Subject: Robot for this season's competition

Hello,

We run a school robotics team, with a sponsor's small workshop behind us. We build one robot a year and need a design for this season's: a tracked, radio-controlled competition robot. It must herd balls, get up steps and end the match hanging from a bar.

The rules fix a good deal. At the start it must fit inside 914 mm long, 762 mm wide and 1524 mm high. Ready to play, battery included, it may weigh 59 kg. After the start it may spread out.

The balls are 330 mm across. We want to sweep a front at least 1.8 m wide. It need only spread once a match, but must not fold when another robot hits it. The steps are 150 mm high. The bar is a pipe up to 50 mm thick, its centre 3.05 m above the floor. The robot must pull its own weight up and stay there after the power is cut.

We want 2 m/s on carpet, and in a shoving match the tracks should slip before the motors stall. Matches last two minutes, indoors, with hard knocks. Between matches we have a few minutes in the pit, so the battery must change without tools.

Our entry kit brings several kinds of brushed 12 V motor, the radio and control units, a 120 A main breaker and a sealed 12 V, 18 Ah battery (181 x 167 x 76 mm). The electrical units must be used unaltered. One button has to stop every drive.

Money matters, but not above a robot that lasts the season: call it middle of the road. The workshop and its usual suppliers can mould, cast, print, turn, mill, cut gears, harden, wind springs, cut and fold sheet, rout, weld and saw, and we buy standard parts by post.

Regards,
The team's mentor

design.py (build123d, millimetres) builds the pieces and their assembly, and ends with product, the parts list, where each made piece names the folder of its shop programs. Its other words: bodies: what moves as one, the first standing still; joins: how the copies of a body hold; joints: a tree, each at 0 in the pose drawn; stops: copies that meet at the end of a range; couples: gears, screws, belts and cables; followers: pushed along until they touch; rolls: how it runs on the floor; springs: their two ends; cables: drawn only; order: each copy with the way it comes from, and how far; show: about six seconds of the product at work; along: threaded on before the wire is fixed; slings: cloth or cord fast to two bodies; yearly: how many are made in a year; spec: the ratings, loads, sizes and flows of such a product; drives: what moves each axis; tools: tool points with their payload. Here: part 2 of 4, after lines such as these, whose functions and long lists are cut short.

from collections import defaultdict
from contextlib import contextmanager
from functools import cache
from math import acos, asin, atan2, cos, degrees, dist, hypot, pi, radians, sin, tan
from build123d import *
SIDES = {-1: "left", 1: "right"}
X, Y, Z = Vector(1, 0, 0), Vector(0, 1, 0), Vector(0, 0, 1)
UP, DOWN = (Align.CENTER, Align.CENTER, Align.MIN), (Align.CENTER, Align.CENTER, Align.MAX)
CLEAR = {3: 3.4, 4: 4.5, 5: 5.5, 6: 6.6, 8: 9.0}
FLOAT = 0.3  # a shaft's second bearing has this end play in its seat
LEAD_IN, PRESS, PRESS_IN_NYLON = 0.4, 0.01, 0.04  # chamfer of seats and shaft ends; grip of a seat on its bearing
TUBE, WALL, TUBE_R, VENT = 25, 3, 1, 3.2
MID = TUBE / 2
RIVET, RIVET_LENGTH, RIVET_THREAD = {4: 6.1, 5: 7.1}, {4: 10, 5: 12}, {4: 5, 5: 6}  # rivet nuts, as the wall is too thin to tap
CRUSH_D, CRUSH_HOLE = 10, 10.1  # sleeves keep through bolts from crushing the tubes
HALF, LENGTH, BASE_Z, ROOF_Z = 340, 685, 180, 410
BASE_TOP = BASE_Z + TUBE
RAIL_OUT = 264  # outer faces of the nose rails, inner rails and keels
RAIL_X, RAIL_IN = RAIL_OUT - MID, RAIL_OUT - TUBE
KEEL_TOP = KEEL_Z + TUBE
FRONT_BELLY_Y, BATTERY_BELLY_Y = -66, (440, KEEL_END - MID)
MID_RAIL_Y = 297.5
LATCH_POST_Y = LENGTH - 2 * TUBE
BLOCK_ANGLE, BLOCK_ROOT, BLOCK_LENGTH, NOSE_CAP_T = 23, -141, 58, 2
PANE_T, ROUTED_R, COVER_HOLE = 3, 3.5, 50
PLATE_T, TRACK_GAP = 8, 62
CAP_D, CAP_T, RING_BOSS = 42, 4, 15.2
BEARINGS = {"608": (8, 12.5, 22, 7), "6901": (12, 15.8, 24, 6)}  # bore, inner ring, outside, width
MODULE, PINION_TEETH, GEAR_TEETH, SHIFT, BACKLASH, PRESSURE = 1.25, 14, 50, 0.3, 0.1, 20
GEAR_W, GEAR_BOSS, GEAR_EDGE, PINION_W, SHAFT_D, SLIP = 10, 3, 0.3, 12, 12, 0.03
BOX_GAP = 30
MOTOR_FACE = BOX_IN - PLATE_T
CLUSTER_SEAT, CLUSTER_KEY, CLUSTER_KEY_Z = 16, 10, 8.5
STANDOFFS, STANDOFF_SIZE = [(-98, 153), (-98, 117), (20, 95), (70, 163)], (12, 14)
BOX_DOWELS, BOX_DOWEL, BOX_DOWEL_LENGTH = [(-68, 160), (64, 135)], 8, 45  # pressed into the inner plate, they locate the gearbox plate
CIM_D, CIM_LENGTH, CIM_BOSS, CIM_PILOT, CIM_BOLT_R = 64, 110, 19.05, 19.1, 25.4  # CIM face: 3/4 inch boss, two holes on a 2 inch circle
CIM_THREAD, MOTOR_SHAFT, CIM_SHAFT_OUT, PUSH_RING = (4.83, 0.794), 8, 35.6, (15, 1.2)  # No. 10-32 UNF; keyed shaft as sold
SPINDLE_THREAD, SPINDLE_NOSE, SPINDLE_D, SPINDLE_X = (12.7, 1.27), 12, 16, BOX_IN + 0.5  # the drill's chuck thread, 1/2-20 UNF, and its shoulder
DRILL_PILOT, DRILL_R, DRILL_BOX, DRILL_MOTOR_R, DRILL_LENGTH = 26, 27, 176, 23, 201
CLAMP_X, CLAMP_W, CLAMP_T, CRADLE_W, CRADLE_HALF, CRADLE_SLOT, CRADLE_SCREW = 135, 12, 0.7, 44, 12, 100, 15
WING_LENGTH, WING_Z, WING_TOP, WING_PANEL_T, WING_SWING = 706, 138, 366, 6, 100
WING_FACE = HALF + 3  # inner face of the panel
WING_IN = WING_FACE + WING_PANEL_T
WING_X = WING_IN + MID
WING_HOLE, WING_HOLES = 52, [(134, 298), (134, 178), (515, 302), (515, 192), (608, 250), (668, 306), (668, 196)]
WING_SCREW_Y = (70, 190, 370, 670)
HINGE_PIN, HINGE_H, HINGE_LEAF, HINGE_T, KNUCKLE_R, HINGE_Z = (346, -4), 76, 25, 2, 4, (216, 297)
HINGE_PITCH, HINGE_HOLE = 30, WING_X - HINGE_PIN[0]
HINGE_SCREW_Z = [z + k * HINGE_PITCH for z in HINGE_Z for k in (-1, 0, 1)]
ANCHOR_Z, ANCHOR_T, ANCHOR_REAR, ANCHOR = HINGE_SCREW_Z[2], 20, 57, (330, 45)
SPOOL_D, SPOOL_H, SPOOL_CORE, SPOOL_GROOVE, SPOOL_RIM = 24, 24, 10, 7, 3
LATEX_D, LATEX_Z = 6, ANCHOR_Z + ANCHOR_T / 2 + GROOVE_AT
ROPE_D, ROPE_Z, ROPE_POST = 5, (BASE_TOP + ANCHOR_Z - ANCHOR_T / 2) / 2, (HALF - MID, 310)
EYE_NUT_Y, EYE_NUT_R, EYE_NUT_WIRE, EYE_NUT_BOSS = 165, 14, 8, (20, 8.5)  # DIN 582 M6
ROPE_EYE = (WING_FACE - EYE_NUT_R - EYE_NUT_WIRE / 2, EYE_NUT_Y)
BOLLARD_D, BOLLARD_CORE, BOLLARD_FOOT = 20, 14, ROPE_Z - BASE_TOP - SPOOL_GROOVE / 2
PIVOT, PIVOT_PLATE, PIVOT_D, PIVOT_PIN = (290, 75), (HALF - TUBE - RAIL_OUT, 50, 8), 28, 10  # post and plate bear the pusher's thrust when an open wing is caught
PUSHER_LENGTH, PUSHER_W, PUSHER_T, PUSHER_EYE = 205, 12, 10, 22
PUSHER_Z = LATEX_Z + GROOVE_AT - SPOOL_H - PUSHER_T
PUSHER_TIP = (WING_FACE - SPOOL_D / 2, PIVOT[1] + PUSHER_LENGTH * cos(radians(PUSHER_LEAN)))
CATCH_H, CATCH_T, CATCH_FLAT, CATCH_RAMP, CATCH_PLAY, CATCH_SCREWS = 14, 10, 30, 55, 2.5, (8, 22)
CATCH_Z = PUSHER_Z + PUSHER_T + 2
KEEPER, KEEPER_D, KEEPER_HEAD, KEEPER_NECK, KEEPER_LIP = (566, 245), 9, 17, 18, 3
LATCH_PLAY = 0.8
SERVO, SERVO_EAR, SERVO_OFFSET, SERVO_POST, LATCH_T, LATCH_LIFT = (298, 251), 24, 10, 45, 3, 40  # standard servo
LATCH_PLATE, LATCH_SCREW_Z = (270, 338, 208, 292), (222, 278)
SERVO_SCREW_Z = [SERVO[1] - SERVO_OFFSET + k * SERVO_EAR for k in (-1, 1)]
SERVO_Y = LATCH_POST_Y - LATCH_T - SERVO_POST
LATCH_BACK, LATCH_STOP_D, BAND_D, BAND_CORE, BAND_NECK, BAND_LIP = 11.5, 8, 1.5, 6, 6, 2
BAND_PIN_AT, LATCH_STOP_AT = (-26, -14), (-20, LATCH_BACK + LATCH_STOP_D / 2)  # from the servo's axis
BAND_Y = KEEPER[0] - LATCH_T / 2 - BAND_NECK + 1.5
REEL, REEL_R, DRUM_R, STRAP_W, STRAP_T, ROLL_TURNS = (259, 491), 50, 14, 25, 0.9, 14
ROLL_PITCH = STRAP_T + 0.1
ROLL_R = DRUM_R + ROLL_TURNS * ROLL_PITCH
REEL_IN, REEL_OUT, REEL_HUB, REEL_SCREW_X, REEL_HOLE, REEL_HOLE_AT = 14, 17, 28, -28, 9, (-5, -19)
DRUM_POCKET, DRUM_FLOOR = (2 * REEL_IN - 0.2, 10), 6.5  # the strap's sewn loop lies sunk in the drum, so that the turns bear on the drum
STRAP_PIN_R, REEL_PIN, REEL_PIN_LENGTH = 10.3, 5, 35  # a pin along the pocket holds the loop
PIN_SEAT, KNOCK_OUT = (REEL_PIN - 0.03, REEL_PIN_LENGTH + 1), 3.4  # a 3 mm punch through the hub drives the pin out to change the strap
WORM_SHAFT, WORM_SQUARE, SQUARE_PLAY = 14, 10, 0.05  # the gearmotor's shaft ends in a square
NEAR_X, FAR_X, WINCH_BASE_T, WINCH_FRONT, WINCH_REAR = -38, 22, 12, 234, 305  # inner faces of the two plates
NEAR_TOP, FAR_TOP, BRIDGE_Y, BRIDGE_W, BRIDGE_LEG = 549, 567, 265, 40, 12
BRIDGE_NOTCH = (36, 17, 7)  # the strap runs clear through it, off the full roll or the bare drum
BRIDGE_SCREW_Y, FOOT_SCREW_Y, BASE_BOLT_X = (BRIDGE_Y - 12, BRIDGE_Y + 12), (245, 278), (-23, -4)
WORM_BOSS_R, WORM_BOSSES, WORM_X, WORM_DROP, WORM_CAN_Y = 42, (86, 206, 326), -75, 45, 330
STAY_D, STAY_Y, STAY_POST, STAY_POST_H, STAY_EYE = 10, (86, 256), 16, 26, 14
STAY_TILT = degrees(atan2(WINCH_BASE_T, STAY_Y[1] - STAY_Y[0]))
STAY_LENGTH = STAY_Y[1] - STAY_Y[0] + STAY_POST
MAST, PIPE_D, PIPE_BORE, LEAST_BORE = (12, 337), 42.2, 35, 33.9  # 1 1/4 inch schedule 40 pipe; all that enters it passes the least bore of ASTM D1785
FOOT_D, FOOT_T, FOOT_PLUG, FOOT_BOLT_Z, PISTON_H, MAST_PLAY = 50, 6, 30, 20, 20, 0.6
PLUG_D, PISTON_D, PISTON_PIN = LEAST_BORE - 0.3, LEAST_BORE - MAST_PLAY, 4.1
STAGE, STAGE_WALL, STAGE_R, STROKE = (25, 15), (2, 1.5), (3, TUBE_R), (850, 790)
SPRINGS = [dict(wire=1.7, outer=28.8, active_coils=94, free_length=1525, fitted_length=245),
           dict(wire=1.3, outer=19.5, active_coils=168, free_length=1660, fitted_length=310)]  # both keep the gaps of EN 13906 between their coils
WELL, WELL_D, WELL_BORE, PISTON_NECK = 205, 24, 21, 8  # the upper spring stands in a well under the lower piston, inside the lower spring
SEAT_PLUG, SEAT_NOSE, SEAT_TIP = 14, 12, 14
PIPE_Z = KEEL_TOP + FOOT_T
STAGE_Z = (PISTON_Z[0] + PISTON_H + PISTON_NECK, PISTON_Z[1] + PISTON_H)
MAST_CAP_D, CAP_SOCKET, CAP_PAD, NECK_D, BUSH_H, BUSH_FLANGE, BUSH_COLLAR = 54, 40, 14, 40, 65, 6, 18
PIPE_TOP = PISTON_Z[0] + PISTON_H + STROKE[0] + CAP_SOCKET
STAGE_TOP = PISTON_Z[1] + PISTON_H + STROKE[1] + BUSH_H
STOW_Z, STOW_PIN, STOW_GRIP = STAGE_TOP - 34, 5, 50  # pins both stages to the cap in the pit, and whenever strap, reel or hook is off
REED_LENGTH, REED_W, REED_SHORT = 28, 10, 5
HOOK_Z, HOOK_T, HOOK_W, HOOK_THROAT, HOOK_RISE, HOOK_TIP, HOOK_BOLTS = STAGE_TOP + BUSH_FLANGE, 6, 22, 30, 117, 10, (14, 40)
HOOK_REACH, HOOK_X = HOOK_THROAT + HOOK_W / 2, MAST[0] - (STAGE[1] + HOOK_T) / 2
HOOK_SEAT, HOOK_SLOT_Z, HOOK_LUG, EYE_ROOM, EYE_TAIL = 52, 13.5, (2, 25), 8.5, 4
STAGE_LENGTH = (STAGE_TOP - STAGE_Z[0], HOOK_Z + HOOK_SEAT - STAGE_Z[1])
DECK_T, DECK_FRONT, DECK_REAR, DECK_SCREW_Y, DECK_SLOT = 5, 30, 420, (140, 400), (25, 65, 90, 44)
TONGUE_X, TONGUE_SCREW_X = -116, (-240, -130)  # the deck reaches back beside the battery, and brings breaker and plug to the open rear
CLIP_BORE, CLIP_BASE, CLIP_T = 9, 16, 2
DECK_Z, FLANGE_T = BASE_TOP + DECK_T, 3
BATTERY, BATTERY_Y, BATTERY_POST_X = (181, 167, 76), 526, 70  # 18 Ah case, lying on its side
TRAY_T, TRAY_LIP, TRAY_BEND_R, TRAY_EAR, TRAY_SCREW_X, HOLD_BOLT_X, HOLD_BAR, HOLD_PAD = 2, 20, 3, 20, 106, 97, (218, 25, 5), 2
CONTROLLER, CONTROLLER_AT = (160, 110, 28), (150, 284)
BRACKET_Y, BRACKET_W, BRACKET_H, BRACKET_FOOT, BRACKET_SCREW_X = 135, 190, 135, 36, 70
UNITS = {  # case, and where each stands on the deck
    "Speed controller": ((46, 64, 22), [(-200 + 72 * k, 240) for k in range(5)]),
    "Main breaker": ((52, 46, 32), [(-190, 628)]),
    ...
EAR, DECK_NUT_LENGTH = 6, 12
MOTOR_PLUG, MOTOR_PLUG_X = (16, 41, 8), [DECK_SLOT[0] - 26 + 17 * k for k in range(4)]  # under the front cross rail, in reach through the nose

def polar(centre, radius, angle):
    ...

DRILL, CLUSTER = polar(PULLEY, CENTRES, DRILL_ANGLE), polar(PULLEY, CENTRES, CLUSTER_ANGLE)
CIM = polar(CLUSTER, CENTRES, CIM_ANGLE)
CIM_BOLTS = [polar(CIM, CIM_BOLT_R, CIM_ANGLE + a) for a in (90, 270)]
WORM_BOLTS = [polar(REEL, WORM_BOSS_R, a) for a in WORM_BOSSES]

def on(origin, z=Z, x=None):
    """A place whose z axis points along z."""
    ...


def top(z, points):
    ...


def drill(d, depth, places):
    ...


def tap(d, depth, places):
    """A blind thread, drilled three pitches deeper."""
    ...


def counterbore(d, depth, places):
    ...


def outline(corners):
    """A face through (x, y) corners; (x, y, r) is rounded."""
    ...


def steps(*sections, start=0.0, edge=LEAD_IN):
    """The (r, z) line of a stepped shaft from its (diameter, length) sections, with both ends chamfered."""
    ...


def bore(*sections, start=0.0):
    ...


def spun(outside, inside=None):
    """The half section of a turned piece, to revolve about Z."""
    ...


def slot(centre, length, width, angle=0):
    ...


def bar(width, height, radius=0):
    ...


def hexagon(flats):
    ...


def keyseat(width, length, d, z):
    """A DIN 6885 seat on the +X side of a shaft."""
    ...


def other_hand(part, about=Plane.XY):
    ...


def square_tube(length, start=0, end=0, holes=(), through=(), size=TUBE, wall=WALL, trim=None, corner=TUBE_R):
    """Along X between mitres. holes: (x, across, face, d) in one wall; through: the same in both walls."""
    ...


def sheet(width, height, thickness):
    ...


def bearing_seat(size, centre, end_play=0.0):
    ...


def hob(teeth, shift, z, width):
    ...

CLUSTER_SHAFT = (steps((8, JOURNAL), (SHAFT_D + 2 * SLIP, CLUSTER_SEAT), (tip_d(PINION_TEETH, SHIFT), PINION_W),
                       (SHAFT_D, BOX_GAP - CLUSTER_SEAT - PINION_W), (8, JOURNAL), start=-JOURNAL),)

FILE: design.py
def make_cluster_shaft():
    with BuildPart() as p:
        revolve(spun(*CLUSTER_SHAFT))
        hob(PINION_TEETH, SHIFT, CLUSTER_SEAT, PINION_W)
        keyseat(4, CLUSTER_KEY, SHAFT_D, CLUSTER_KEY_Z)
    return p.part


@cache
def make_right_gearbox_plate():
    with BuildPart() as p:
        extrude(outline([(-105, 164, 3), (-105, 110, 3), (-80, 87, 8), (66, 87, 10), (79, 120, 20), (79, 174, 8), (-60, 174, 30)]), PLATE_T)
        bearing_seat("608", CLUSTER, FLOAT)
        for d, points in ((DRILL_PILOT, [DRILL]), (CIM_PILOT, [CIM]), (BOX_DOWEL + SLIP, BOX_DOWELS), (CLEAR[5], CIM_BOLTS + STANDOFFS)):
            drill(d, PLATE_T, top(PLATE_T, points))
    return p.part


def make_left_gearbox_plate():
    return other_hand(make_right_gearbox_plate())


def make_standoff():
    with BuildPart() as p:
        Box(*STANDOFF_SIZE, BOX_GAP, align=UP)
        drill(CLEAR[5], BOX_GAP, top(BOX_GAP, [(0, 0)]))
    return p.part


def make_drive_motor():
    """CIM motor; its face is z = 0."""
    with BuildPart() as p:
        revolve(spun(steps((24, 4), (CIM_D, CIM_LENGTH), (CIM_BOSS, 3), start=-CIM_LENGTH - 4, edge=1)))
        drill(MOTOR_SHAFT + 0.1, 23, top(3, [(0, 0)]))
        drill(CIM_THREAD[0], 10, top(0, [(0, s * CIM_BOLT_R) for s in SIDES]))
    return p.part


def make_drive_motor_shaft():
    with BuildPart() as p:
        revolve(spun(steps((MOTOR_SHAFT, CIM_SHAFT_OUT + 19.9), start=-19.9)))
        keyseat(2, 24, MOTOR_SHAFT, CIM_SHAFT_OUT - 14)
    return p.part


SPINDLE_SHOULDER = SPINDLE_X - MOTOR_FACE


def make_drill_spindle():
    with BuildPart() as p:
        revolve(spun(steps((SPINDLE_D, SPINDLE_SHOULDER + 19.9), (SPINDLE_THREAD[0], SPINDLE_NOSE), start=-19.9)))
        drill(6, 16, top(SPINDLE_SHOULDER + SPINDLE_NOSE, [(0, 0)]))
    return p.part


def make_drill_gearbox():
    with BuildPart() as p:
        revolve(spun(steps((2 * DRILL_R, 22), (2 * DRILL_R - 5, 39), (2 * DRILL_R, 46), (2 * DRILL_R - 5, 4), (2 * DRILL_R, 19), (50, 32), (30, 14), (DRILL_PILOT - 0.05, PLATE_T), start=-DRILL_BOX)))
        with Locations((0, 0, -30)), PolarLocations(25, 16):
            Box(3, 4, 24, mode=Mode.SUBTRACT)
        drill(SPINDLE_D + 0.1, PLATE_T + 20, top(PLATE_T, [(0, 0)]))
    return p.part


def make_drill_motor():
    with BuildPart() as p:
        revolve(spun(steps((14, 5), (2 * DRILL_MOTOR_R, DRILL_LENGTH - DRILL_BOX), start=-DRILL_LENGTH - 5, edge=1)))
        with Locations((0, 0, 12 - DRILL_LENGTH)), PolarLocations(DRILL_MOTOR_R, 4, 45):
            Box(5, 14, 8, mode=Mode.SUBTRACT)
        with Locations((0, 0, -DRILL_LENGTH)), PolarLocations(15, 2, 90):
            Box(1, 6, 5, align=DOWN)
    return p.part


def make_drill_cradle():
    """In (y, z), x along its Z; the hose clamp passes through the slot under the seat"""
    y, rear = DRILL[0], FRONT_BELLY_Y + MID - 3
    with BuildPart() as p:
        extrude(outline([(y - CRADLE_HALF, KEEL_TOP), (rear, KEEL_TOP), (rear, CRADLE_SLOT - 2), (y + CRADLE_HALF, CRADLE_SLOT - 2),
                         (y + CRADLE_HALF, DRILL[1]), (y - CRADLE_HALF, DRILL[1])]), CRADLE_W / 2, both=True)
        with Locations(DRILL):
            Cylinder(DRILL_R, CRADLE_W, mode=Mode.SUBTRACT)
        with Locations((y, CRADLE_SLOT - 1)):
            Box(4 * CRADLE_HALF - 22, 2, CLAMP_W + 2, mode=Mode.SUBTRACT)
        drill(3.2, 13, [on((FRONT_BELLY_Y, KEEL_TOP, k * CRADLE_SCREW), -Y) for k in (-1, 1)])
    return p.part


def make_hose_clamp():
    """In (y, z), round the drill's gearbox and the bridge of its cradle."""
    def loop(grow):
        r, half, low = DRILL_R + grow, CRADLE_HALF + grow, CRADLE_SLOT - grow
        lean = degrees(atan2(low - DRILL[1], half) + acos(r / hypot(half, low - DRILL[1])))
        a, b = polar(DRILL, r, lean), polar(DRILL, r, 180 - lean)
        return Wire([Edge.make_three_point_arc(a, polar(DRILL, r, 90), b), *Wire.make_polygon([b, (DRILL[0] - half, low), (DRILL[0] + half, low), a], close=False).edges()])

    with BuildPart() as p:
        extrude(Face(loop(CLAMP_T), [loop(0)]), CLAMP_W / 2, dir=Z, both=True)
        with Locations(DRILL), PolarLocations(DRILL_R, 14, 115, 98):
            Box(4, 1.4, CLAMP_W - 5, mode=Mode.SUBTRACT)
        with Locations(on((*polar(DRILL, DRILL_R + 4.7, 70), 0), (-sin(radians(70)), cos(radians(70)), 0))):
            Cylinder(4.5, 20)
            with Locations((0, 0, CLAMP_T)):
                Cylinder(4.5 - CLAMP_T, 20, mode=Mode.SUBTRACT)
    return p.part


# ================================================================ wings
def make_wing_upright():
    low = WING_Z + MID
    return square_tube(WING_TOP - WING_Z - TUBE, -45, 45,
                       holes=[(z - low, 0, Y, RIVET[5]) for z in HINGE_SCREW_Z if z != ANCHOR_Z], through=[(ANCHOR_Z - low, 0, Y, CRUSH_HOLE)])


def wing_rail(face):
    return square_tube(WING_LENGTH - NOSE_CAP_T - MID, start=-45, holes=[(y - MID, 0, face, RIVET[5]) for y in WING_SCREW_Y])


def make_wing_rail():
    return wing_rail(Z)


def make_mirrored_wing_rail():
    return wing_rail(-Z)


def swung(point, angle):
    """Where a point (x, y) of the right wing lies when that is open by this angle."""
    return Vector(*HINGE_PIN) + (Vector(*point) - Vector(*HINGE_PIN)).rotate(Axis.Z, -angle)


def spool_y(angle):
    """Where along the wing the pusher's spool lies on the panel."""
    pivot = swung(PIVOT, -angle)
    return pivot.Y + (PUSHER_LENGTH ** 2 - (PUSHER_TIP[0] - pivot.X) ** 2) ** 0.5


WING_SCREWS = [(y, z) for y in WING_SCREW_Y for z in (WING_Z + MID, WING_TOP - MID)]
CATCH_Y = round(spool_y(WING_SWING) + SPOOL_D / 2 + CATCH_PLAY, 1)
CATCH_BOLTS = [(CATCH_Y + y, CATCH_Z + CATCH_T / 2) for y in CATCH_SCREWS]


@cache
def make_left_wing_panel():
    low, high, notch = ANCHOR_Z - ANCHOR_T / 2 - 6, ANCHOR_Z + ANCHOR_T / 2 + 6, ANCHOR_REAR + 6
    with BuildPart() as p:
        extrude(outline([(2, WING_Z), (WING_LENGTH, WING_Z), (WING_LENGTH, WING_TOP), (2, WING_TOP), (2, high), (notch, high, ROUTED_R), (notch, low, ROUTED_R), (2, low)]), WING_PANEL_T)
        drill(WING_HOLE, WING_PANEL_T, top(WING_PANEL_T, WING_HOLES))
        drill(CLEAR[5], WING_PANEL_T, top(WING_PANEL_T, [KEEPER, *CATCH_BOLTS]))
        drill(CLEAR[6], WING_PANEL_T, top(WING_PANEL_T, [(EYE_NUT_Y, ROPE_Z)]))
        counterbore(5, WING_PANEL_T, top(WING_PANEL_T, WING_SCREWS))
    return p.part


def make_right_wing_panel():
    return other_hand(make_left_wing_panel())


def hinge_leaf(way, knuckles):
    """Half a butt hinge about Z; it lies on the plane y = KNUCKLE_R."""
    knuckle = HINGE_H / 5
    with BuildPart() as p:
        with Locations((way * HINGE_LEAF / 2, KNUCKLE_R - HINGE_T / 2)):
            Box(HINGE_LEAF, HINGE_T, HINGE_H)
        with Locations(*[(0, 0, k * knuckle) for k in range(-2, 3) if k not in knuckles]):
            Box(2 * KNUCKLE_R + 1, 2 * KNUCKLE_R + 1, knuckle + 0.1, mode=Mode.SUBTRACT)
        with Locations(*[(0, 0, k * knuckle) for k in knuckles]):
            Cylinder(KNUCKLE_R, knuckle - 0.1)
        Cylinder(2, HINGE_H) if 0 in knuckles else Cylinder(2.05, HINGE_H, mode=Mode.SUBTRACT)
        drill(CLEAR[5], HINGE_T, [on((way * HINGE_HOLE, KNUCKLE_R, k * HINGE_PITCH), Y) for k in (-1, 0, 1)])
    return p.part


def make_post_leaf():
    return hinge_leaf(-1, (-2, 0, 2))


def make_wing_leaf():
    return hinge_leaf(1, (-1, 1))


def make_right_anchor_arm():
    """In (x, y); welded and bolted to the upright, it reaches through the panel's notch"""
    r = SPOOL_D / 2
    with BuildPart() as p:
        extrude(outline([(WING_IN + 1, TUBE), (WING_IN + TUBE - 1, TUBE), (WING_IN + TUBE - 1, ANCHOR_REAR, 3), (ANCHOR[0] - r, ANCHOR_REAR, r - 0.5),
                         (ANCHOR[0] - r, ANCHOR[1] - r, r - 0.5), (WING_FACE + 1, ANCHOR[1] - r, 7)]), ANCHOR_T)
        tap(5, 13, top(ANCHOR_T, [ANCHOR]))
        drill(CLEAR[5], ANCHOR_REAR - TUBE, [on((WING_X, ANCHOR_REAR, ANCHOR_T / 2), Y)])
    return p.part


def make_left_anchor_arm():
    return other_hand(make_right_anchor_arm(), Plane.YZ)


SPOOL = steps((SPOOL_D, SPOOL_RIM), (SPOOL_CORE, SPOOL_GROOVE), (SPOOL_D, SPOOL_H - SPOOL_RIM - SPOOL_GROOVE), edge=1.5), bore((CLEAR[5], SPOOL_H))
BOLLARD = (steps((BOLLARD_D, BOLLARD_FOOT), (BOLLARD_CORE, SPOOL_GROOVE), (SPOOL_D, SPOOL_RIM)),)
PIVOT_POST = (steps((PIVOT_D, PUSHER_Z - BASE_TOP), (PIVOT_PIN - 0.08, PUSHER_T + 0.2)),)
KEEPER_PIN = (steps((KEEPER_D, KEEPER_NECK), (KEEPER_HEAD, KEEPER_LIP)),)
SERVO_PILLAR = (steps((7.5, SERVO_POST)),)
BAND_PIN = (steps((BAND_CORE, BAND_NECK), (BAND_CORE + 3, BAND_LIP)),)
LATCH_STOP = (steps((LATCH_STOP_D, LATCH_POST_Y - LATCH_T - BAND_Y - BAND_D), (BAND_CORE, 2 * BAND_D), (LATCH_STOP_D, BAND_LIP), edge=0),)


def make_spool():
    with BuildPart() as p:
        revolve(spun(*SPOOL))
    return p.part


def make_bollard():
    with BuildPart() as p:
        revolve(spun(*BOLLARD))
    return p.part


def make_pivot_post():
    with BuildPart() as p:
        revolve(spun(*PIVOT_POST))
        tap(6, 12, [on((0, 0, 0), -Z)])
        tap(5, 10, [on((0, 0, PIVOT_POST[0][-1][1]))])
    return p.part


def make_pusher():
    with BuildPart() as p:
        extrude(slot((PUSHER_LENGTH / 2, 0), PUSHER_LENGTH + PUSHER_W, PUSHER_W), PUSHER_T)
        Cylinder(PUSHER_EYE / 2, PUSHER_T, align=UP)
        drill(PIVOT_PIN, PUSHER_T, top(PUSHER_T, [(0, 0)]))
        drill(5, PUSHER_T, top(PUSHER_T, [(PUSHER_LENGTH, 0)]))
    return p.part


def make_wing_catch():
    """The spool rides up the ramp and drops behind the square face, which is higher than its radius: the pusher is then a strut that locks the wing open."""
    end = CATCH_FLAT + CATCH_RAMP
    with BuildPart() as p:
        extrude(outline([(0, 0), (0, end), (-1, end), (-CATCH_H, CATCH_FLAT, 20), (-CATCH_H, 0, 1)]), CATCH_T)
        drill(5, CATCH_H, [on((0, y, CATCH_T / 2), X) for y in CATCH_SCREWS])
    return p.part


def stretched_loop(span, core, d):
    """Along X, round two cores."""
    r = (core + d) / 2
    with BuildPart() as p:
        for s in SIDES:
            with Locations(on((0, s * r, 0), X)):
                Cylinder(d / 2, span, align=UP)
            revolve(Face(Wire.make_circle(d / 2, Plane((span * (s > 0), -s * r, 0), z_dir=X))), Axis((span * (s > 0), 0, 0), Z), 180)
    return p.part


def make_latex_loop():
    return stretched_loop(dist(ANCHOR, PUSHER_TIP), SPOOL_CORE, LATEX_D)


def make_latch_band():
    return stretched_loop(dist(BAND_PIN_AT, LATCH_STOP_AT), BAND_CORE, BAND_D)


def make_eye_nut():
    """Its seat is z = 0, its ring lies in XZ."""
    with BuildPart() as p:
        Cylinder(EYE_NUT_BOSS[0] / 2, EYE_NUT_BOSS[1], align=UP)
        with Locations(on((0, 0, EYE_NUT_R + EYE_NUT_WIRE / 2 + 0.2), Y, Z)):
            Torus(EYE_NUT_R, EYE_NUT_WIRE / 2)
        drill(6, 2 * EYE_NUT_BOSS[1], [on((0, 0, 0), -Z)])
    return p.part


def make_rope():
    """In (x, y): one eye through the wing's eye nut, one round the bollard, and the slack in a bight over the tray."""
    link, noose = (EYE_NUT_WIRE + ROPE_D) / 2 + 0.2, (BOLLARD_CORE + ROPE_D) / 2
    (x0, y0), (x1, y1), inner = (ROPE_EYE[0], ROPE_EYE[1] + EYE_NUT_R + link), (ROPE_POST[0], ROPE_POST[1] + noose), RAIL_OUT + 16
    free = (swung(ROPE_EYE, WING_SWING) - Vector(*ROPE_POST)).length - EYE_NUT_R - link - noose
    bight = lambda y: [(x0, y0), (x0, y0 + 20), (inner, y0 + 45), (inner, y), (x1, y), (x1, y1)]
    with BuildLine() as short:
        FilletPolyline(*bight(y1 + 20), radius=15)
    with BuildPart() as p:
        with BuildLine() as path:
            FilletPolyline(*bight(y1 + 20 + (free - short.wire().length) / 2), radius=15)
        with BuildSketch(Plane((x0, y0, 0), z_dir=Y)):
            Circle(ROPE_D / 2 - 0.2)
        sweep(path=path.line)
        with Locations(ROPE_POST):
            Torus(noose, ROPE_D / 2)
        with Locations(on((x0, y0 - link, 0), X, -Y)):
            Torus(link, ROPE_D / 2)
    return p.part


def make_band_pin():
    with BuildPart() as p:
        revolve(spun(*BAND_PIN))
        tap(3, 4.5, [on((0, 0, 0), -Z)])
    return p.part


def make_latch_stop():
    with BuildPart() as p:
        revolve(spun(*LATCH_STOP))
        tap(4, 10, [on((0, 0, 0), -Z)])
    return p.part


def make_keeper():
    with BuildPart() as p:
        revolve(spun(*KEEPER_PIN))
        tap(5, 12, [on((0, 0, 0), -Z)])
    return p.part


def make_latch_plate():
    x0, x1, z0, z1 = LATCH_PLATE
    with BuildPart() as p:
        extrude(outline([(x0, z0, 3), (x1, z0, 3), (x1, z1, 3), (x0, z1, 3)]), LATCH_T)
        drill(CLEAR[5], LATCH_T, top(LATCH_T, [(HALF - MID, z) for z in LATCH_SCREW_Z]))
        drill(CLEAR[4], LATCH_T, top(LATCH_T, [(SERVO[0], z) for z in SERVO_SCREW_Z] + [(SERVO[0] + LATCH_STOP_AT[0], SERVO[1] + LATCH_STOP_AT[1])]))
    return p.part


def make_servo_pillar():
    with BuildPart() as p:
        revolve(spun(*SERVO_PILLAR))
        tap(4, 10, [on((0, 0, 0), -Z), on((0, 0, SERVO_POST))])
    return p.part


SERVO_NOSE = SERVO_Y - KEEPER[0] - LATCH_T / 2  # from the ears' seat to the latch hook


def make_servo():
    """The spline is on Z, the long side along X, the ears' seat at z = 0."""
    with BuildPart() as p:
        with Locations((-SERVO_OFFSET, 0, -24)):
            Box(40, 20, 36, align=UP)
        with Locations((-SERVO_OFFSET, 0, 0)):
            Box(56, 18, 2.5, align=UP)
        Cylinder(7, 15, align=UP)
        drill(6.1, 10, top(15, [(0, 0)]))
        drill(CLEAR[4], 2.5, top(2.5, [(k * SERVO_EAR - SERVO_OFFSET, 0) for k in (-1, 1)]))
    return p.part


HORN_SCREW = 12


def make_servo_horn():
    with BuildPart() as p:
        extrude(Pos(0, 0, SERVO_NOSE) * slot((0, 0), 2 * HORN_SCREW + 9, 9), 15.3 - SERVO_NOSE)
        with Locations((0, 0, SERVO_NOSE)):
            Cylinder(3, SERVO_NOSE - 5.1, align=DOWN)
        drill(3, SERVO_NOSE - 15.3, top(SERVO_NOSE, [(k * HORN_SCREW, 0) for k in (-1, 1)]))
    return p.part


def make_latch_hook():
    """The keeper's head lifts the tooth by its ramp, and a band on the tail drops it again, with or without power; the pull then runs through the servo's axis"""
    catch = WING_FACE - KEEPER_NECK - SERVO[0] + LATCH_PLAY
    low, high = KEEPER[1] + KEEPER_D / 2 + LATCH_PLAY - SERVO[1], KEEPER[1] + KEEPER_HEAD / 2 + 1 - SERVO[1]
    with BuildPart() as p:
        extrude(outline([(-32, -20, 5), (-20, -20, 5), (-12, -7, 4), (19, -7, 4), (19, high, 2), (catch, high), (catch, low), (catch + 3, low),
                         (catch + 11, LATCH_BACK, 1.5), (-32, LATCH_BACK, 4)]), LATCH_T)
        drill(CLEAR[3], LATCH_T, top(LATCH_T, [BAND_PIN_AT] + [(k * HORN_SCREW, 0) for k in (-1, 1)]))
    return p.part


def make_bumper():
    with BuildPart() as p:
        Cylinder(5, WING_FACE - HALF, align=DOWN)
    return p.part


# ================================================================ winch
def make_winch_base():
    rear, wide = MAST[1] + 38, MAST[0] + 34
    with BuildPart() as p:
        extrude(outline([(NEAR_X, WINCH_FRONT), (FAR_X, WINCH_FRONT), (FAR_X, WINCH_REAR + 1, 1), (wide, WINCH_REAR + 1, 5), (wide, rear, 20), (MAST[0] - 34, rear, 20), (NEAR_X, WINCH_REAR + 1, 10)]), WINCH_BASE_T)
        drill(PIPE_D + 0.6, WINCH_BASE_T, top(WINCH_BASE_T, [MAST]))
        extrude(Pos(MAST[0], MAST[1] + PIPE_D / 2) * bar(REED_W + 2, 15, 2), WINCH_BASE_T, mode=Mode.SUBTRACT)  # lets the lower reed switch pass
        drill(CLEAR[6], WINCH_BASE_T, top(WINCH_BASE_T, [(x, MID_RAIL_Y) for x in BASE_BOLT_X]))
        drill(5, WINCH_BASE_T, top(WINCH_BASE_T, [(0, STAY_Y[1])]))
        tap(5, 14, [on((x, y, WINCH_BASE_T / 2), way) for x, way in ((NEAR_X, -X), (FAR_X, X)) for y in FOOT_SCREW_Y])
    return p.part


FOOT_SCREWS = [(y, ROOF_Z + WINCH_BASE_T / 2) for y in FOOT_SCREW_Y]


def make_motor_plate():
    with BuildPart() as p:
        extrude(outline([(WINCH_FRONT, ROOF_Z), (WINCH_REAR, ROOF_Z), (WINCH_REAR, NEAR_TOP, 15), (244, NEAR_TOP, 2), (244, 492, 18),
                         (210, 482, 8), (210, 463, 8), (WINCH_FRONT, 452, 14)]), PLATE_T)
        for d, points in ((16, [REEL]), (CLEAR[6], WORM_BOLTS), (CLEAR[5], FOOT_SCREWS)):
            drill(d, PLATE_T, top(PLATE_T, points))
        tap(4, 10, [on((y, NEAR_TOP, PLATE_T / 2), Y) for y in BRIDGE_SCREW_Y])
    return p.part


def make_bearing_plate():
    with BuildPart() as p:
        extrude(outline([(WINCH_FRONT, ROOF_Z), (WINCH_REAR, ROOF_Z), (WINCH_REAR, 530, 20), (BRIDGE_Y + BRIDGE_W / 2, FAR_TOP, 2), (242, FAR_TOP, 2)]), PLATE_T)
        bearing_seat("6901", REEL, FLOAT)
        drill(CLEAR[5], PLATE_T, top(PLATE_T, FOOT_SCREWS))
        tap(4, 10, [on((y, FAR_TOP, PLATE_T / 2), Y) for y in BRIDGE_SCREW_Y])
    return other_hand(p.part)


BRIDGE_SCREW_X = (NEAR_X - PLATE_T / 2, FAR_X + PLATE_T / 2)


def make_bridge():
    """In (x, y), its top at z = 0."""
    with BuildPart() as p:
        with Locations(((NEAR_X + FAR_X) / 2, 0)):
            Box(FAR_X - NEAR_X + 2 * PLATE_T, BRIDGE_W, PLATE_T, align=DOWN)
        with Locations((NEAR_X - PLATE_T + BRIDGE_LEG / 2, 0)):
            Box(BRIDGE_LEG, BRIDGE_W, FAR_TOP + PLATE_T - NEAR_TOP, align=DOWN)
        width, depth, corner = BRIDGE_NOTCH
        extrude(Pos(0, BRIDGE_W / 2) * bar(width, 2 * depth, corner), -PLATE_T, mode=Mode.SUBTRACT)
        drill(CLEAR[4], 30, top(0, [(x, y - BRIDGE_Y) for x in BRIDGE_SCREW_X for y in BRIDGE_SCREW_Y]))
    return p.part


REEL_START, REEL_SOCKET, REEL_PILOT = NEAR_X + 2, 15, (10.3, 18)
WINCH_REEL = (steps((REEL_HUB, -REEL_OUT - REEL_START), (2 * REEL_R, REEL_OUT - REEL_IN), (2 * DRUM_R, 2 * REEL_IN), (2 * REEL_R, REEL_OUT - REEL_IN),
                    (RING_BOSS, FAR_X - REEL_OUT), (SHAFT_D, BEARINGS["6901"][3] - 0.2), start=REEL_START),)


def make_reel():
    with BuildPart() as p:
        revolve(spun(*WINCH_REEL))
        drill(*REEL_PILOT, [on((0, 0, REEL_START), -Z)])
        extrude(Pos(0, 0, REEL_START) * bar(WORM_SQUARE + SQUARE_PLAY, WORM_SQUARE + SQUARE_PLAY), REEL_SOCKET, mode=Mode.SUBTRACT)
        tap(5, 12, [on((0, 0, WINCH_REEL[0][-1][1]))])
        drill(6, REEL_HUB / 2, [on((REEL_HUB / 2, 0, REEL_SCREW_X), X)])
        extrude(Plane((-DRUM_FLOOR, 0, 0), x_dir=Z, z_dir=-X) * slot((0, 0), *DRUM_POCKET), DRUM_R, mode=Mode.SUBTRACT)
        drill(*PIN_SEAT, top(REEL_OUT, [(-STRAP_PIN_R, 0)]))
        drill(KNOCK_OUT, -REEL_OUT - REEL_START, [on((-STRAP_PIN_R, 0, REEL_START), -Z)])
        drill(REEL_HOLE, REEL_OUT - REEL_IN, top(-REEL_IN, [REEL_HOLE_AT]))
    return p.part

def make_strap_roll():
    def spiral(r):
        return [Edge.make_circle(r + k * ROLL_PITCH / 2, Plane((k % 2 * -ROLL_PITCH / 2, 0, 0)), 180 * (k + 1), 180 * (k + 2)) for k in range(2 * ROLL_TURNS)]

    ends = [Edge.make_line((-r, 0), (-r - STRAP_T, 0)) for r in (DRUM_R, ROLL_R)]
    with BuildPart() as p:
        extrude(Face(Wire(spiral(DRUM_R) + spiral(DRUM_R + STRAP_T) + ends)), STRAP_W / 2, dir=Z, both=True)
        with Locations((-STRAP_PIN_R, 0)):
            Box(DRUM_R + STRAP_T / 2 - STRAP_PIN_R, STRAP_T, STRAP_W, align=(Align.MAX, Align.MAX, Align.CENTER))
            Cylinder(REEL_PIN / 2 + STRAP_T, STRAP_W)
            Cylinder(REEL_PIN / 2, STRAP_W, mode=Mode.SUBTRACT)
    return p.part


WORM_FACE = NEAR_X - PLATE_T  # the worm gearmotor is built in (y, z), with x along its Z


def make_winch_gear_case():
    worm = (REEL[0] - 30, REEL[1] - WORM_DROP, WORM_X)
    with BuildPart() as p:
        with Locations((*REEL, WORM_X - 5)):
            Cylinder(42, 22, align=UP)
            Cylinder(13, WORM_FACE - WORM_X + 3, align=UP)
        with Locations(*top(WORM_FACE, WORM_BOLTS)):
            Cylinder(7, 20, align=DOWN)
        with Locations(on(worm, X)):
            Cylinder(13, WORM_CAN_Y - worm[0], align=UP)
        extrude(Plane((WORM_CAN_Y, *worm[1:]), x_dir=Y, z_dir=X) * bar(62, 62, 18), -8)
        with Locations(on((WORM_CAN_Y - 8, *worm[1:]), X)):
            Cone(17, 27, 14, align=DOWN)
        heads = [on(worm, -X)] + [on((WORM_CAN_Y - 8, worm[1] + k * 22, WORM_X - k * 22), -X) for k in (-1, 1)]
        with Locations(*heads):  # the worm's thrust screw, and the two that hold the motor
            Cylinder(3.5, 2.5, align=UP)
        extrude([head * Pos(0, 0, 1) * hexagon(3).face() for head in heads], 1.5, mode=Mode.SUBTRACT)
        with Locations((*REEL, WORM_X - 5)):
            Cylinder(43, 20, align=DOWN, mode=Mode.SUBTRACT)
        drill(6, 14, top(WORM_FACE, WORM_BOLTS))
        drill(WORM_SHAFT + 0.1, 26, top(WORM_FACE, [REEL]))
    return p.part


def make_winch_cover():
    with BuildPart() as p:
        with Locations((*REEL, WORM_X - 5)):
            Cylinder(43, 15, align=DOWN)
        fillet(p.edges().sort_by(Axis.Z)[0], 5)
        with Locations((*REEL, WORM_X - 20)):
            Cylinder(9, 2, align=DOWN)
        with Locations((*REEL, WORM_X - 5)), PolarLocations(43.5, 3, 30, 255):
            Box(2.6, 11, 20)
            with Locations((0, 0, 4)):
                Box(4, 5, 7, mode=Mode.SUBTRACT)
        skirt = outline([(REEL[0] - 30, REEL[1] - 25), (REEL[0] - 30, REEL[1] - 60, 8), (REEL[0] + 26, REEL[1] - 60, 8), (REEL[0] + 34, REEL[1] - 20)])
        extrude(Pos(0, 0, WORM_X - 13.5) * skirt, -4)
    return p.part


WORM_PLUG = (WORM_CAN_Y + 50, REEL[1] - WORM_DROP + 40, WORM_X - 22)


def make_winch_motor():
    with BuildPart() as p:
        with Locations(on((WORM_CAN_Y, REEL[1] - WORM_DROP, WORM_X), X)):
            Cylinder(30.5, 88, align=UP)
        fillet(p.edges().filter_by(GeomType.CIRCLE).sort_by(Axis.X)[-1], 10)
        with Locations((WORM_CAN_Y + 22, WORM_PLUG[1] - 2, WORM_X - 8)):
            Box(34, 26, 34)
    return p.part


def make_winch_plug():
    with BuildPart() as p:
        with Locations(on((WORM_PLUG[0] - 11, *WORM_PLUG[1:]), X)):
            Cylinder(12, 16, align=UP)
        fillet(p.edges().filter_by(GeomType.CIRCLE).sort_by(Axis.X)[-1], 5)
    return p.part


def make_winch_shaft():
    start = WORM_FACE - 25.9
    with BuildPart() as p:
        revolve(spun(steps((WORM_SHAFT, REEL_START - 0.5 - start), start=start)))
        extrude(Pos(0, 0, REEL_START - 0.5) * bar(WORM_SQUARE, WORM_SQUARE, 1), REEL_SOCKET)
    return p.part


STAY_PILLAR = (steps((STAY_POST, STAY_POST_H), edge=1),)


def make_stay_post():
    way = Y.rotate(Axis.X, STAY_TILT)
    with BuildPart() as p:
        revolve(spun(*STAY_PILLAR))
        drill(CLEAR[5], STAY_POST_H, top(STAY_POST_H, [(0, 0)]))
        drill(STAY_D + 0.1, 2 * STAY_POST, [on(Z * STAY_EYE + way * STAY_POST, way)])
    return p.part


def make_stay():
    """Along Z; the screw that holds each post down passes through it."""
    up, half = (-Y).rotate(Axis.X, -STAY_TILT), hypot(STAY_Y[1] - STAY_Y[0], WINCH_BASE_T) / 2
    with BuildPart() as p:
        Cylinder(STAY_D / 2, STAY_LENGTH)
        drill(CLEAR[5], 2 * STAY_D, [on(Z * k * half + up * STAY_D, up) for k in (-1, 1)])
    return p.part


# ================================================================ mast
MAST_FOOT = (steps((FOOT_D, FOOT_T), (PLUG_D, FOOT_PLUG), edge=1),)
ROUND_ABOUT = (X, Y, -X, -Y)


def make_mast_foot():
    with BuildPart() as p:
        revolve(spun(*MAST_FOOT))
        tap(6, 12, [on((0, 0, 0), -Z)])
        drill(CLEAR[6], PLUG_D, [on((PLUG_D / 2, 0, FOOT_T + FOOT_BOLT_Z), X)])
    return p.part


def make_mast_pipe():
    length = PIPE_TOP - PIPE_Z
    with BuildPart() as p:
        Cylinder(PIPE_D / 2, length, align=UP)
        Cylinder(PIPE_BORE / 2, length, align=UP, mode=Mode.SUBTRACT)
        drill(CLEAR[6], PIPE_D, [on((PIPE_D / 2, 0, FOOT_BOLT_Z), X)])
        drill(3.2, 6, [on(way * PIPE_D / 2 + Z * (length - CAP_SOCKET / 2), way) for way in ROUND_ABOUT])
    return p.part


def make_mast_cap():
    """The pipe's wall is screwed between its socket and four pads, which guide the middle stage and stop its piston."""
    height, guide = STAGE_TOP - BUSH_COLLAR - PIPE_TOP, STAGE[0] + MAST_PLAY
    with BuildPart() as p:
        revolve(spun([(MAST_CAP_D / 2, -CAP_SOCKET), (MAST_CAP_D / 2, 8), (NECK_D / 2, 22), (NECK_D / 2, height)]))
        Cylinder(PIPE_D / 2 + 0.1, CAP_SOCKET, align=DOWN, mode=Mode.SUBTRACT)
        with BuildSketch():
            Rectangle(PLUG_D + 1, CAP_PAD)
            Rectangle(CAP_PAD, PLUG_D + 1)
            Circle(PLUG_D / 2, mode=Mode.INTERSECT)
        extrude(amount=-CAP_SOCKET)
        extrude(bar(guide, guide, STAGE_R[0]), height, both=True, mode=Mode.SUBTRACT)
        screws = [on(way * MAST_CAP_D / 2 - Z * CAP_SOCKET / 2, way) for way in ROUND_ABOUT]
        drill(CLEAR[4], (MAST_CAP_D - PIPE_BORE) / 2, screws)
        drill(3.2, MAST_CAP_D / 2, screws)
        drill(CLEAR[STOW_PIN], NECK_D, [on((NECK_D / 2, 0, STOW_Z - PIPE_TOP), X)])
    return p.part


STAGE_BORE = [size - 2 * wall for size, wall in zip(STAGE, STAGE_WALL)]


def stage(k, holes=(), through=()):
    """holes and through: (height above the floor, d), in each wall or across both."""
    start, through = STAGE_Z[k], [(STOW_Z, CLEAR[STOW_PIN]), *through]
    return square_tube(STAGE_LENGTH[k], size=STAGE[k], wall=STAGE_WALL[k], corner=STAGE_R[k],
                       holes=[(z - start, 0, face, d) for z, d in holes for face in (Z, -Z)], through=[(z - start, 0, Z, d) for z, d in through])


def make_middle_stage():
    return stage(0, holes=[(STAGE_TOP - BUSH_COLLAR / 2, 4)])


def make_top_stage():
    return stage(1, through=[(STAGE_Z[1] + PISTON_H / 2, PISTON_PIN), *((HOOK_Z + z, CLEAR[4]) for z in HOOK_BOLTS)])


WELL_TAIL, PISTON_TOP = WELL + SEAT_PLUG, PISTON_H + PISTON_NECK
LOWER_PISTON = ([(WELL_D / 2, -WELL_TAIL), (WELL_D / 2, 0), (PISTON_D / 2 - 1, 0), (PISTON_D / 2, 1), (PISTON_D / 2, PISTON_TOP)],
                bore((WELL_BORE, WELL_TAIL + PISTON_TOP), start=-WELL_TAIL))


def make_lower_piston():
    """Its square neck is butt welded to the middle stage, and the seam dressed flush."""
    with BuildPart() as p:
        revolve(spun(*LOWER_PISTON))
        with BuildSketch(Plane.XY.offset(PISTON_H)):
            Circle(PISTON_D)
            add(bar(STAGE[0], STAGE[0], STAGE_R[0]), mode=Mode.SUBTRACT)
        extrude(amount=PISTON_NECK, mode=Mode.SUBTRACT)
        drill(6.1, PISTON_D / 2, [on((0, PISTON_D / 2, PISTON_H / 2), Y)])
        drill(PISTON_PIN, WELL_D, [on((WELL_D / 2, 0, -WELL - SEAT_PLUG / 2), X)])
    return p.part


def make_spring_seat():
    """Shuts the well; the upper spring stands on it at z = 0, and its nose threads the lower spring's coils."""
    r = (WELL_BORE - 0.2) / 2
    with BuildPart() as p:
        revolve(spun([(SEAT_TIP / 2, -SEAT_PLUG - SEAT_NOSE), (WELL_D / 2, -SEAT_PLUG - 1), (WELL_D / 2, -SEAT_PLUG), (r, -SEAT_PLUG), (r, -LEAD_IN), (r - LEAD_IN, 0)]))
        drill(PISTON_PIN, WELL_D, [on((WELL_D / 2, 0, -SEAT_PLUG / 2), X)])
    return p.part


def make_upper_piston():
    guide, plug = STAGE_BORE[0] - MAST_PLAY, STAGE_BORE[1] - 0.2
    with BuildPart() as p:
        extrude(bar(guide, guide, 1), PISTON_H)
        chamfer(p.edges().group_by(Axis.Z)[0], 0.6)
        extrude(Pos(0, 0, PISTON_H) * bar(plug, plug, 1), PISTON_H)
        drill(PISTON_PIN, plug, [on((plug / 2, 0, 1.5 * PISTON_H), X)])
    return p.part


def make_stow_pin():
    """Its head bears at z = 0."""
    with BuildPart() as p:
        revolve(spun(steps((STOW_PIN, STOW_GRIP), (11, 14), (5, 4), start=-STOW_GRIP)))
    return p.part


def make_stage_plug():
    """Fills the top stage where the hook is bolted on."""
    with BuildPart() as p:
        extrude(bar(STAGE_BORE[1] - 0.2, STAGE_BORE[1] - 0.2, 1), HOOK_SEAT)
        drill(CLEAR[4], STAGE_BORE[1], [on((STAGE_BORE[1] / 2, 0, z), X) for z in HOOK_BOLTS])
    return p.part


def make_stage_bush():
    """Its collar is screwed to the middle stage; its sleeve guides the top stage and stops that one's piston."""
    x, reach = HOOK_X - MAST[0], HOOK_REACH + STRAP_W / 2 + 11
    with BuildPart() as p:
        with Locations((0, 0, BUSH_FLANGE)):
            Cylinder(NECK_D / 2, BUSH_FLANGE + BUSH_COLLAR, align=DOWN)
        extrude(Pos(x, -reach / 2) * bar(22, reach, 6), BUSH_FLANGE)  # keeps the strap beside the mast
        extrude(Pos(x, -HOOK_REACH) * bar(10, STRAP_W + 6, 3), BUSH_FLANGE, mode=Mode.SUBTRACT)
        extrude(bar(STAGE[0] + 0.3, STAGE[0] + 0.3, STAGE_R[0]), -BUSH_COLLAR, mode=Mode.SUBTRACT)
        extrude(bar(STAGE_BORE[0] - 0.2, STAGE_BORE[0] - 0.2, 1), -BUSH_H)
        extrude(bar(STAGE[1] + MAST_PLAY, STAGE[1] + MAST_PLAY, TUBE_R), BUSH_H, both=True, mode=Mode.SUBTRACT)
        for d, z in ((CLEAR[4], -BUSH_COLLAR / 2), (CLEAR[STOW_PIN], STOW_Z - STAGE_TOP)):
            drill(d, NECK_D, [on((NECK_D / 2, 0, z), X)])
    return p.part


def coil_spring(wire, outer, fitted_length, **_):
    with BuildPart() as p:
        Cylinder(outer / 2, fitted_length, align=UP)
        Cylinder(outer / 2 - wire, fitted_length, align=UP, mode=Mode.SUBTRACT)
    return p.part


def make_lower_spring():
    return coil_spring(**SPRINGS[0])


def make_upper_spring():
    return coil_spring(**SPRINGS[1])


def make_hook():
    """In (y, z) about the mast's axis. The strap's slot lies under the throat, so that the strap carries the robot's weight, and the mast only steadies it."""
    w, throat, tip = HOOK_W / 2, (-HOOK_REACH, HOOK_RISE), -2 * HOOK_REACH
    (low, high), front = HOOK_LUG, -HOOK_REACH - STRAP_W / 2 - 3
    with BuildPart() as p:
        extrude(outline([(w, 0, 2), (w, HOOK_RISE), (-w, HOOK_RISE), (-w, high + 6, 12), (front, high, 15), (front - 22, low + 4, 2), (front - 22, low, 1), (-w - 2, low), (-w, 0)]), HOOK_T)
        with BuildSketch():
            with Locations(throat):
                Circle(HOOK_THROAT + HOOK_W)
                Circle(HOOK_THROAT, mode=Mode.SUBTRACT)
                Rectangle(4 * HOOK_REACH, 2 * HOOK_REACH, align=(Align.CENTER, Align.MAX), mode=Mode.SUBTRACT)
        extrude(amount=HOOK_T)
        extrude(outline([(tip - w, HOOK_RISE), (tip - w, HOOK_RISE - HOOK_TIP, 6), (tip + w, HOOK_RISE - HOOK_TIP, 8), (tip + w, HOOK_RISE)]), HOOK_T)
        extrude(slot((-HOOK_REACH, HOOK_SLOT_Z), STRAP_W + 6, 6), HOOK_T, mode=Mode.SUBTRACT)
        drill(CLEAR[4], HOOK_T, top(HOOK_T, [(0, z) for z in HOOK_BOLTS]))
    return p.part


def make_strap_eye():
    """The strap's sewn end, in (x, z) about the lower edge of the hook's slot."""
    with BuildPart() as p:
        extrude(Pos(0, -EYE_ROOM / 2) * bar(HOOK_T + 2 * STRAP_T, EYE_ROOM + 2 * STRAP_T, STRAP_T), STRAP_W / 2, both=True)
        with Locations((0, -EYE_ROOM)):
            Box(STRAP_T, EYE_TAIL, STRAP_W, align=(Align.CENTER, Align.MAX, Align.CENTER))
        extrude(Pos(0, -EYE_ROOM / 2) * bar(HOOK_T, EYE_ROOM), STRAP_W / 2, both=True, mode=Mode.SUBTRACT)
    return p.part


def make_magnet():
    with BuildPart() as p:
        Cylinder(3, 3, align=UP)
    return p.part


def make_reed_switch():
    """Saddled on the pipe, whose axis is Z."""
    with BuildPart() as p:
        with Locations((0, PIPE_D / 2 + 2.5)):
            Box(REED_W, 8, REED_LENGTH)
        Cylinder(PIPE_D / 2 + 0.03, REED_LENGTH, mode=Mode.SUBTRACT)
    return p.part


# ================================================================ electrics
TRAY_SIDE = BATTERY[0] / 2 + TRAY_EAR + 6
TRAY_SCREWS = [(s * TRAY_SCREW_X, y - BATTERY_Y) for s in SIDES for y in BATTERY_BELLY_Y]
TRAY_EAR_Y, TRAY_LIP_X = BATTERY[1] / 2 + 14, 50


def bent_lip(width, height, t=TRAY_T, r=TRAY_BEND_R):
    """A flange that rises from the edge y = 0 of a sheet, toward +Y."""
    with BuildPart() as p:
        with BuildSketch(Plane.YZ):
            with Locations((0, r + t)):
                Circle(r + t)
                Circle(r, mode=Mode.SUBTRACT)
            Rectangle(r + t, r + t, align=Align.MIN, mode=Mode.INTERSECT)
            with Locations((r, r + t)):
                Rectangle(t, height - r - t, align=Align.MIN)
        extrude(amount=width / 2, both=True)
    return p.part


def tray_floor():
    """The flat of the tray between its bends, with a relief at each side of both lips."""
    y, lip = BATTERY[1] / 2, TRAY_LIP_X
    half = [(lip, y), (lip, y - 3), (lip + 3, y - 3), (lip + 3, TRAY_EAR_Y, 2), (TRAY_SIDE, TRAY_EAR_Y, 5)]
    half += [(x, -v, *r) for x, v, *r in half[::-1]]
    return half + [(-x, *rest) for x, *rest in half[::-1]]


def make_battery_tray():
    with BuildPart() as p:
        extrude(outline(tray_floor()), TRAY_T)
        with PolarLocations(0, 2), Locations((0, BATTERY[1] / 2)):
            add(bent_lip(2 * TRAY_LIP_X, TRAY_LIP))
        drill(CLEAR[5], TRAY_T, top(TRAY_T, TRAY_SCREWS))
        drill(CLEAR[6], TRAY_T, top(TRAY_T, [(s * HOLD_BOLT_X, 0) for s in SIDES]))
    return p.part


def make_battery_bar():
    with BuildPart() as p:
        Box(*HOLD_BAR, align=UP)
        drill(CLEAR[6], HOLD_BAR[2], top(HOLD_BAR[2], [(s * HOLD_BOLT_X, 0) for s in SIDES]))
    return p.part


def make_battery_pad():
    return sheet(BATTERY[0] - 20, HOLD_BAR[1], HOLD_PAD)


def make_battery():
    with BuildPart() as p:
        Box(*BATTERY, align=UP)
        fillet(p.edges().filter_by(Axis.Y), 3)
        with Locations(*[(s * BATTERY_POST_X, -BATTERY[1] / 2 - 6, BATTERY[2] - 14) for s in SIDES]):
            Box(14, 12, 12)
    return p.part


def unit_screws(name):
    return [(s * (UNITS[name][0][0] / 2 + EAR), 0) for s in SIDES]


def make_deck():
    """The notch for the mast is open to the rear, so that the deck draws out forward with the mast in place."""
    half = FOOT_D / 2 + 2
    notch = [(MAST[0] + half, DECK_REAR, 5), (MAST[0] + half, MAST[1] - half, 20), (MAST[0] - half, MAST[1] - half, 20), (MAST[0] - half, DECK_REAR, 5)]
    screws = [(x + u, y + v) for name, (_, places) in UNITS.items() for x, y in places for u, v in unit_screws(name)]
    with BuildPart() as p:
        extrude(outline([(-RAIL_OUT, DECK_FRONT, 5), (RAIL_OUT, DECK_FRONT, 5), (RAIL_OUT, DECK_REAR, 5), *notch, (TONGUE_X, DECK_REAR, 10),
                         (TONGUE_X, LENGTH - 1, 5), (-RAIL_OUT, LENGTH - 1, 5)]), DECK_T)
        extrude(slot(DECK_SLOT[:2], *DECK_SLOT[2:]), DECK_T, mode=Mode.SUBTRACT)
        drill(CLEAR[5], DECK_T, top(DECK_T, DECK_SCREWS))
        drill(RIVET[4], DECK_T, top(DECK_T, screws + BRACKET_SCREWS))
    return p.part


DECK_SCREWS = [(s * RAIL_X, y) for s in SIDES for y in DECK_SCREW_Y] + [(x, LENGTH - MID) for x in TONGUE_SCREW_X]
BRACKET_SCREWS = [(CONTROLLER_AT[0] + s * BRACKET_SCREW_X, BRACKET_Y + BRACKET_FOOT - 10) for s in SIDES]
CONTROLLER_SCREWS = [(s * (CONTROLLER[0] / 2 + EAR), 0) for s in SIDES]
BRACKET_FLAT = BRACKET_FOOT - TRAY_T - TRAY_BEND_R


def make_controller_bracket():
    """The foot lies along -Y from the start of the bend."""
    with BuildPart() as p:
        Box(BRACKET_W, BRACKET_FLAT, TRAY_T, align=(Align.CENTER, Align.MAX, Align.MIN))
        add(bent_lip(BRACKET_W, BRACKET_H))
        drill(CLEAR[4], TRAY_T, top(TRAY_T, [(s * BRACKET_SCREW_X, 10 - BRACKET_FLAT) for s in SIDES]))
        drill(CLEAR[4], TRAY_T, [on((x, TRAY_BEND_R + TRAY_T, CONTROLLER_AT[1] - DECK_Z), Y) for x, _ in CONTROLLER_SCREWS])
    return p.part


TERMINALS = {  # on the top of each case
    "Speed controller": {"+": (-12, 26), "-": (12, 26), "motor +": (-12, -26), "motor -": (12, -26), "signal": (0, 26)},
    "Main breaker": {"in": (15, 12), "out": (-15, -12)},
    "Battery plug": {"battery +": (-12, -47), "battery -": (12, -47), "+": (-12, 47), "-": (12, 47)},
    "Breaker block": {"in": (-12, -27), "on": (12, -27), **{k: (-27 + 18 * k, 27) for k in range(4)}},
    "Fuse panel": {"in": (0, 34), "winch": (17, 15), "controller": (17, -15)},
    "Ground block": {"in": (0, 22), **{k: (-14 + 14 * (k % 3), -4 - 16 * (k // 3)) for k in range(6)}},
    "Radio modem": {"data": (-15, -40)},
    "Backup battery": {"out": (25, -16)},
    "Backup relay": {"in": (7, 7), "out": (7, -7), "coil": (-7, 0)},
}
TERMINAL_H = 5


def cased_unit(size, terminals=()):
    with BuildPart() as p:
        extrude(bar(*size[:2], 3), size[2])
        extrude(slot((0, 0), size[0] + 4 * EAR, 2 * EAR), FLANGE_T)
        drill(CLEAR[4], FLANGE_T, top(FLANGE_T, [(s * (size[0] / 2 + EAR), 0) for s in SIDES]))
        if terminals:
            with Locations(*top(size[2], terminals)):
                Cylinder(4, TERMINAL_H, align=UP)
    return p.part


def deck_unit(name, blocks=()):
    """blocks: (x, y, size) of what stands on the case."""
    size = UNITS[name][0]
    with BuildPart() as p:
        add(cased_unit(size, list(TERMINALS[name].values())))
        for x, y, block in blocks:
            with Locations((x, y, size[2])):
                Box(*block, align=UP)
    return p.part


def make_speed_controller():
    fan_top = UNITS["Speed controller"][0][2] + 20
    with BuildPart() as p:
        add(deck_unit("Speed controller", [(0, 0, (40, 40, 20))]))
        drill(37, 8, top(fan_top, [(0, 0)]))
        with Locations((0, 0, fan_top - 1)):
            Cylinder(8, 7, align=DOWN)
            with PolarLocations(12, 7):
                Box(11, 1.2, 7, align=DOWN)
    return p.part


def make_main_breaker():
    return deck_unit("Main breaker", [(-12, 12, (12, 12, 6)), (10, -12, (22, 6, 8))])


def make_battery_plug():
    return deck_unit("Battery plug", [(0, k * 20, (48, 34, 3)) for k in (-1, 1)])


def make_breaker_block():
    return deck_unit("Breaker block", [(-27 + 18 * k, 0, (9, 30, 24)) for k in range(4)])


def make_fuse_panel():
    return deck_unit("Fuse panel", [(-6, -30 + 10 * k, (20, 6, 14)) for k in range(6)])


def make_ground_block():
    return deck_unit("Ground block")


def make_radio_modem():
    with BuildPart() as p:
        add(deck_unit("Radio modem"))
        with Locations((20, 35, UNITS["Radio modem"][0][2])):
            Cone(5, 3, 110, align=UP)
    return p.part


def make_backup_battery():
    return deck_unit("Backup battery")


def make_backup_relay():
    return deck_unit("Backup relay")


def make_motor_plug():
    """A two-pole plug in its socket, along Y; the socket is stuck on z = 0."""
    width, length, height = MOTOR_PLUG
    with BuildPart() as p:
        Box(width, length, height, align=DOWN)
        with Locations((0, 0, -height)):
            Box(width, 0.8, 2, mode=Mode.SUBTRACT)
            Box(0.8, length, 2, mode=Mode.SUBTRACT)
    return p.part


def make_cable_clip():
    """Stuck on z = 0; the leads run along X."""
    with BuildPart() as p:
        Box(CLIP_BASE, CLIP_BASE, CLIP_T, align=UP)
        with Locations(on((0, 0, CLIP_T + CLIP_BORE / 2), X)):
            Cylinder(CLIP_BORE / 2 + 1.2, 5)
            Cylinder(CLIP_BORE / 2 - 0.05, 5, mode=Mode.SUBTRACT)
    return p.part


PORTS = [(72 - 9 * k, 44) for k in range(16)]  # three-pin headers, radio, backup and supply on the controller's face


def make_robot_controller():
    with BuildPart() as p:
        add(cased_unit(CONTROLLER))
        with Locations(*top(CONTROLLER[2], PORTS)):
            Box(6, 10, TERMINAL_H, align=UP)
        with Locations(*top(CONTROLLER[2], [(-40, -38), (0, -38)])):
            Box(30, 12, 6, align=UP)
    return p.part


# ================================================================ standard parts
def socket_screw(head, d, length, key, socket_top, socket_depth):
    with BuildPart() as p:
        revolve(spun([(d / 2 - 0.12 * d, -length), (d / 2, 0.12 * d - length), *head]))
        extrude(Pos(0, 0, socket_top) * hexagon(key), -socket_depth, mode=Mode.SUBTRACT)
    return p.part


def cap_screw(d, length):
    r, key = {4: (3.5, 3), 5: (4.25, 4), 6: (5, 5)}[d]
    return socket_screw([(d / 2, 0), (r, 0), (r, 0.9 * d), (r - 0.1 * d, d)], d, length, key, d, 0.55 * d)


def button_screw(d, length):
    r, key = {3: (2.85, 2), 4: (3.8, 2.5), CIM_THREAD[0]: (4.6, 3.2), 5: (4.75, 3), 6: (5.25, 4)}[d]
    h = 0.55 * d
    return socket_screw([(d / 2, 0), (r, 0), (r, 0.15 * h), (0.9 * r, 0.4 * h), (0.7 * r, 0.75 * h), (0.48 * r, h)], d, length, key, h, 0.6 * h)


def set_screw(d, length):
    return socket_screw([(d / 2, 0)], d, length, d / 2, 0, 2)


def tapping_screw(d, length):
    return socket_screw([(d / 2, 0), (4, 0), (4, 1.4), (2.5, 3.1)], d, length, 2.5, 3.1, 2)


NUT_FLATS, LOCK_T = {4: 7, 5: 8, 6: 10, 8: 13}, 0.6


def hex_bolt(d, length):
    with BuildPart() as p:
        extrude(hexagon(NUT_FLATS[d]), {6: 4, 8: 5.3}[d])
        Cylinder(d / 2, length, align=DOWN)
    return p.part
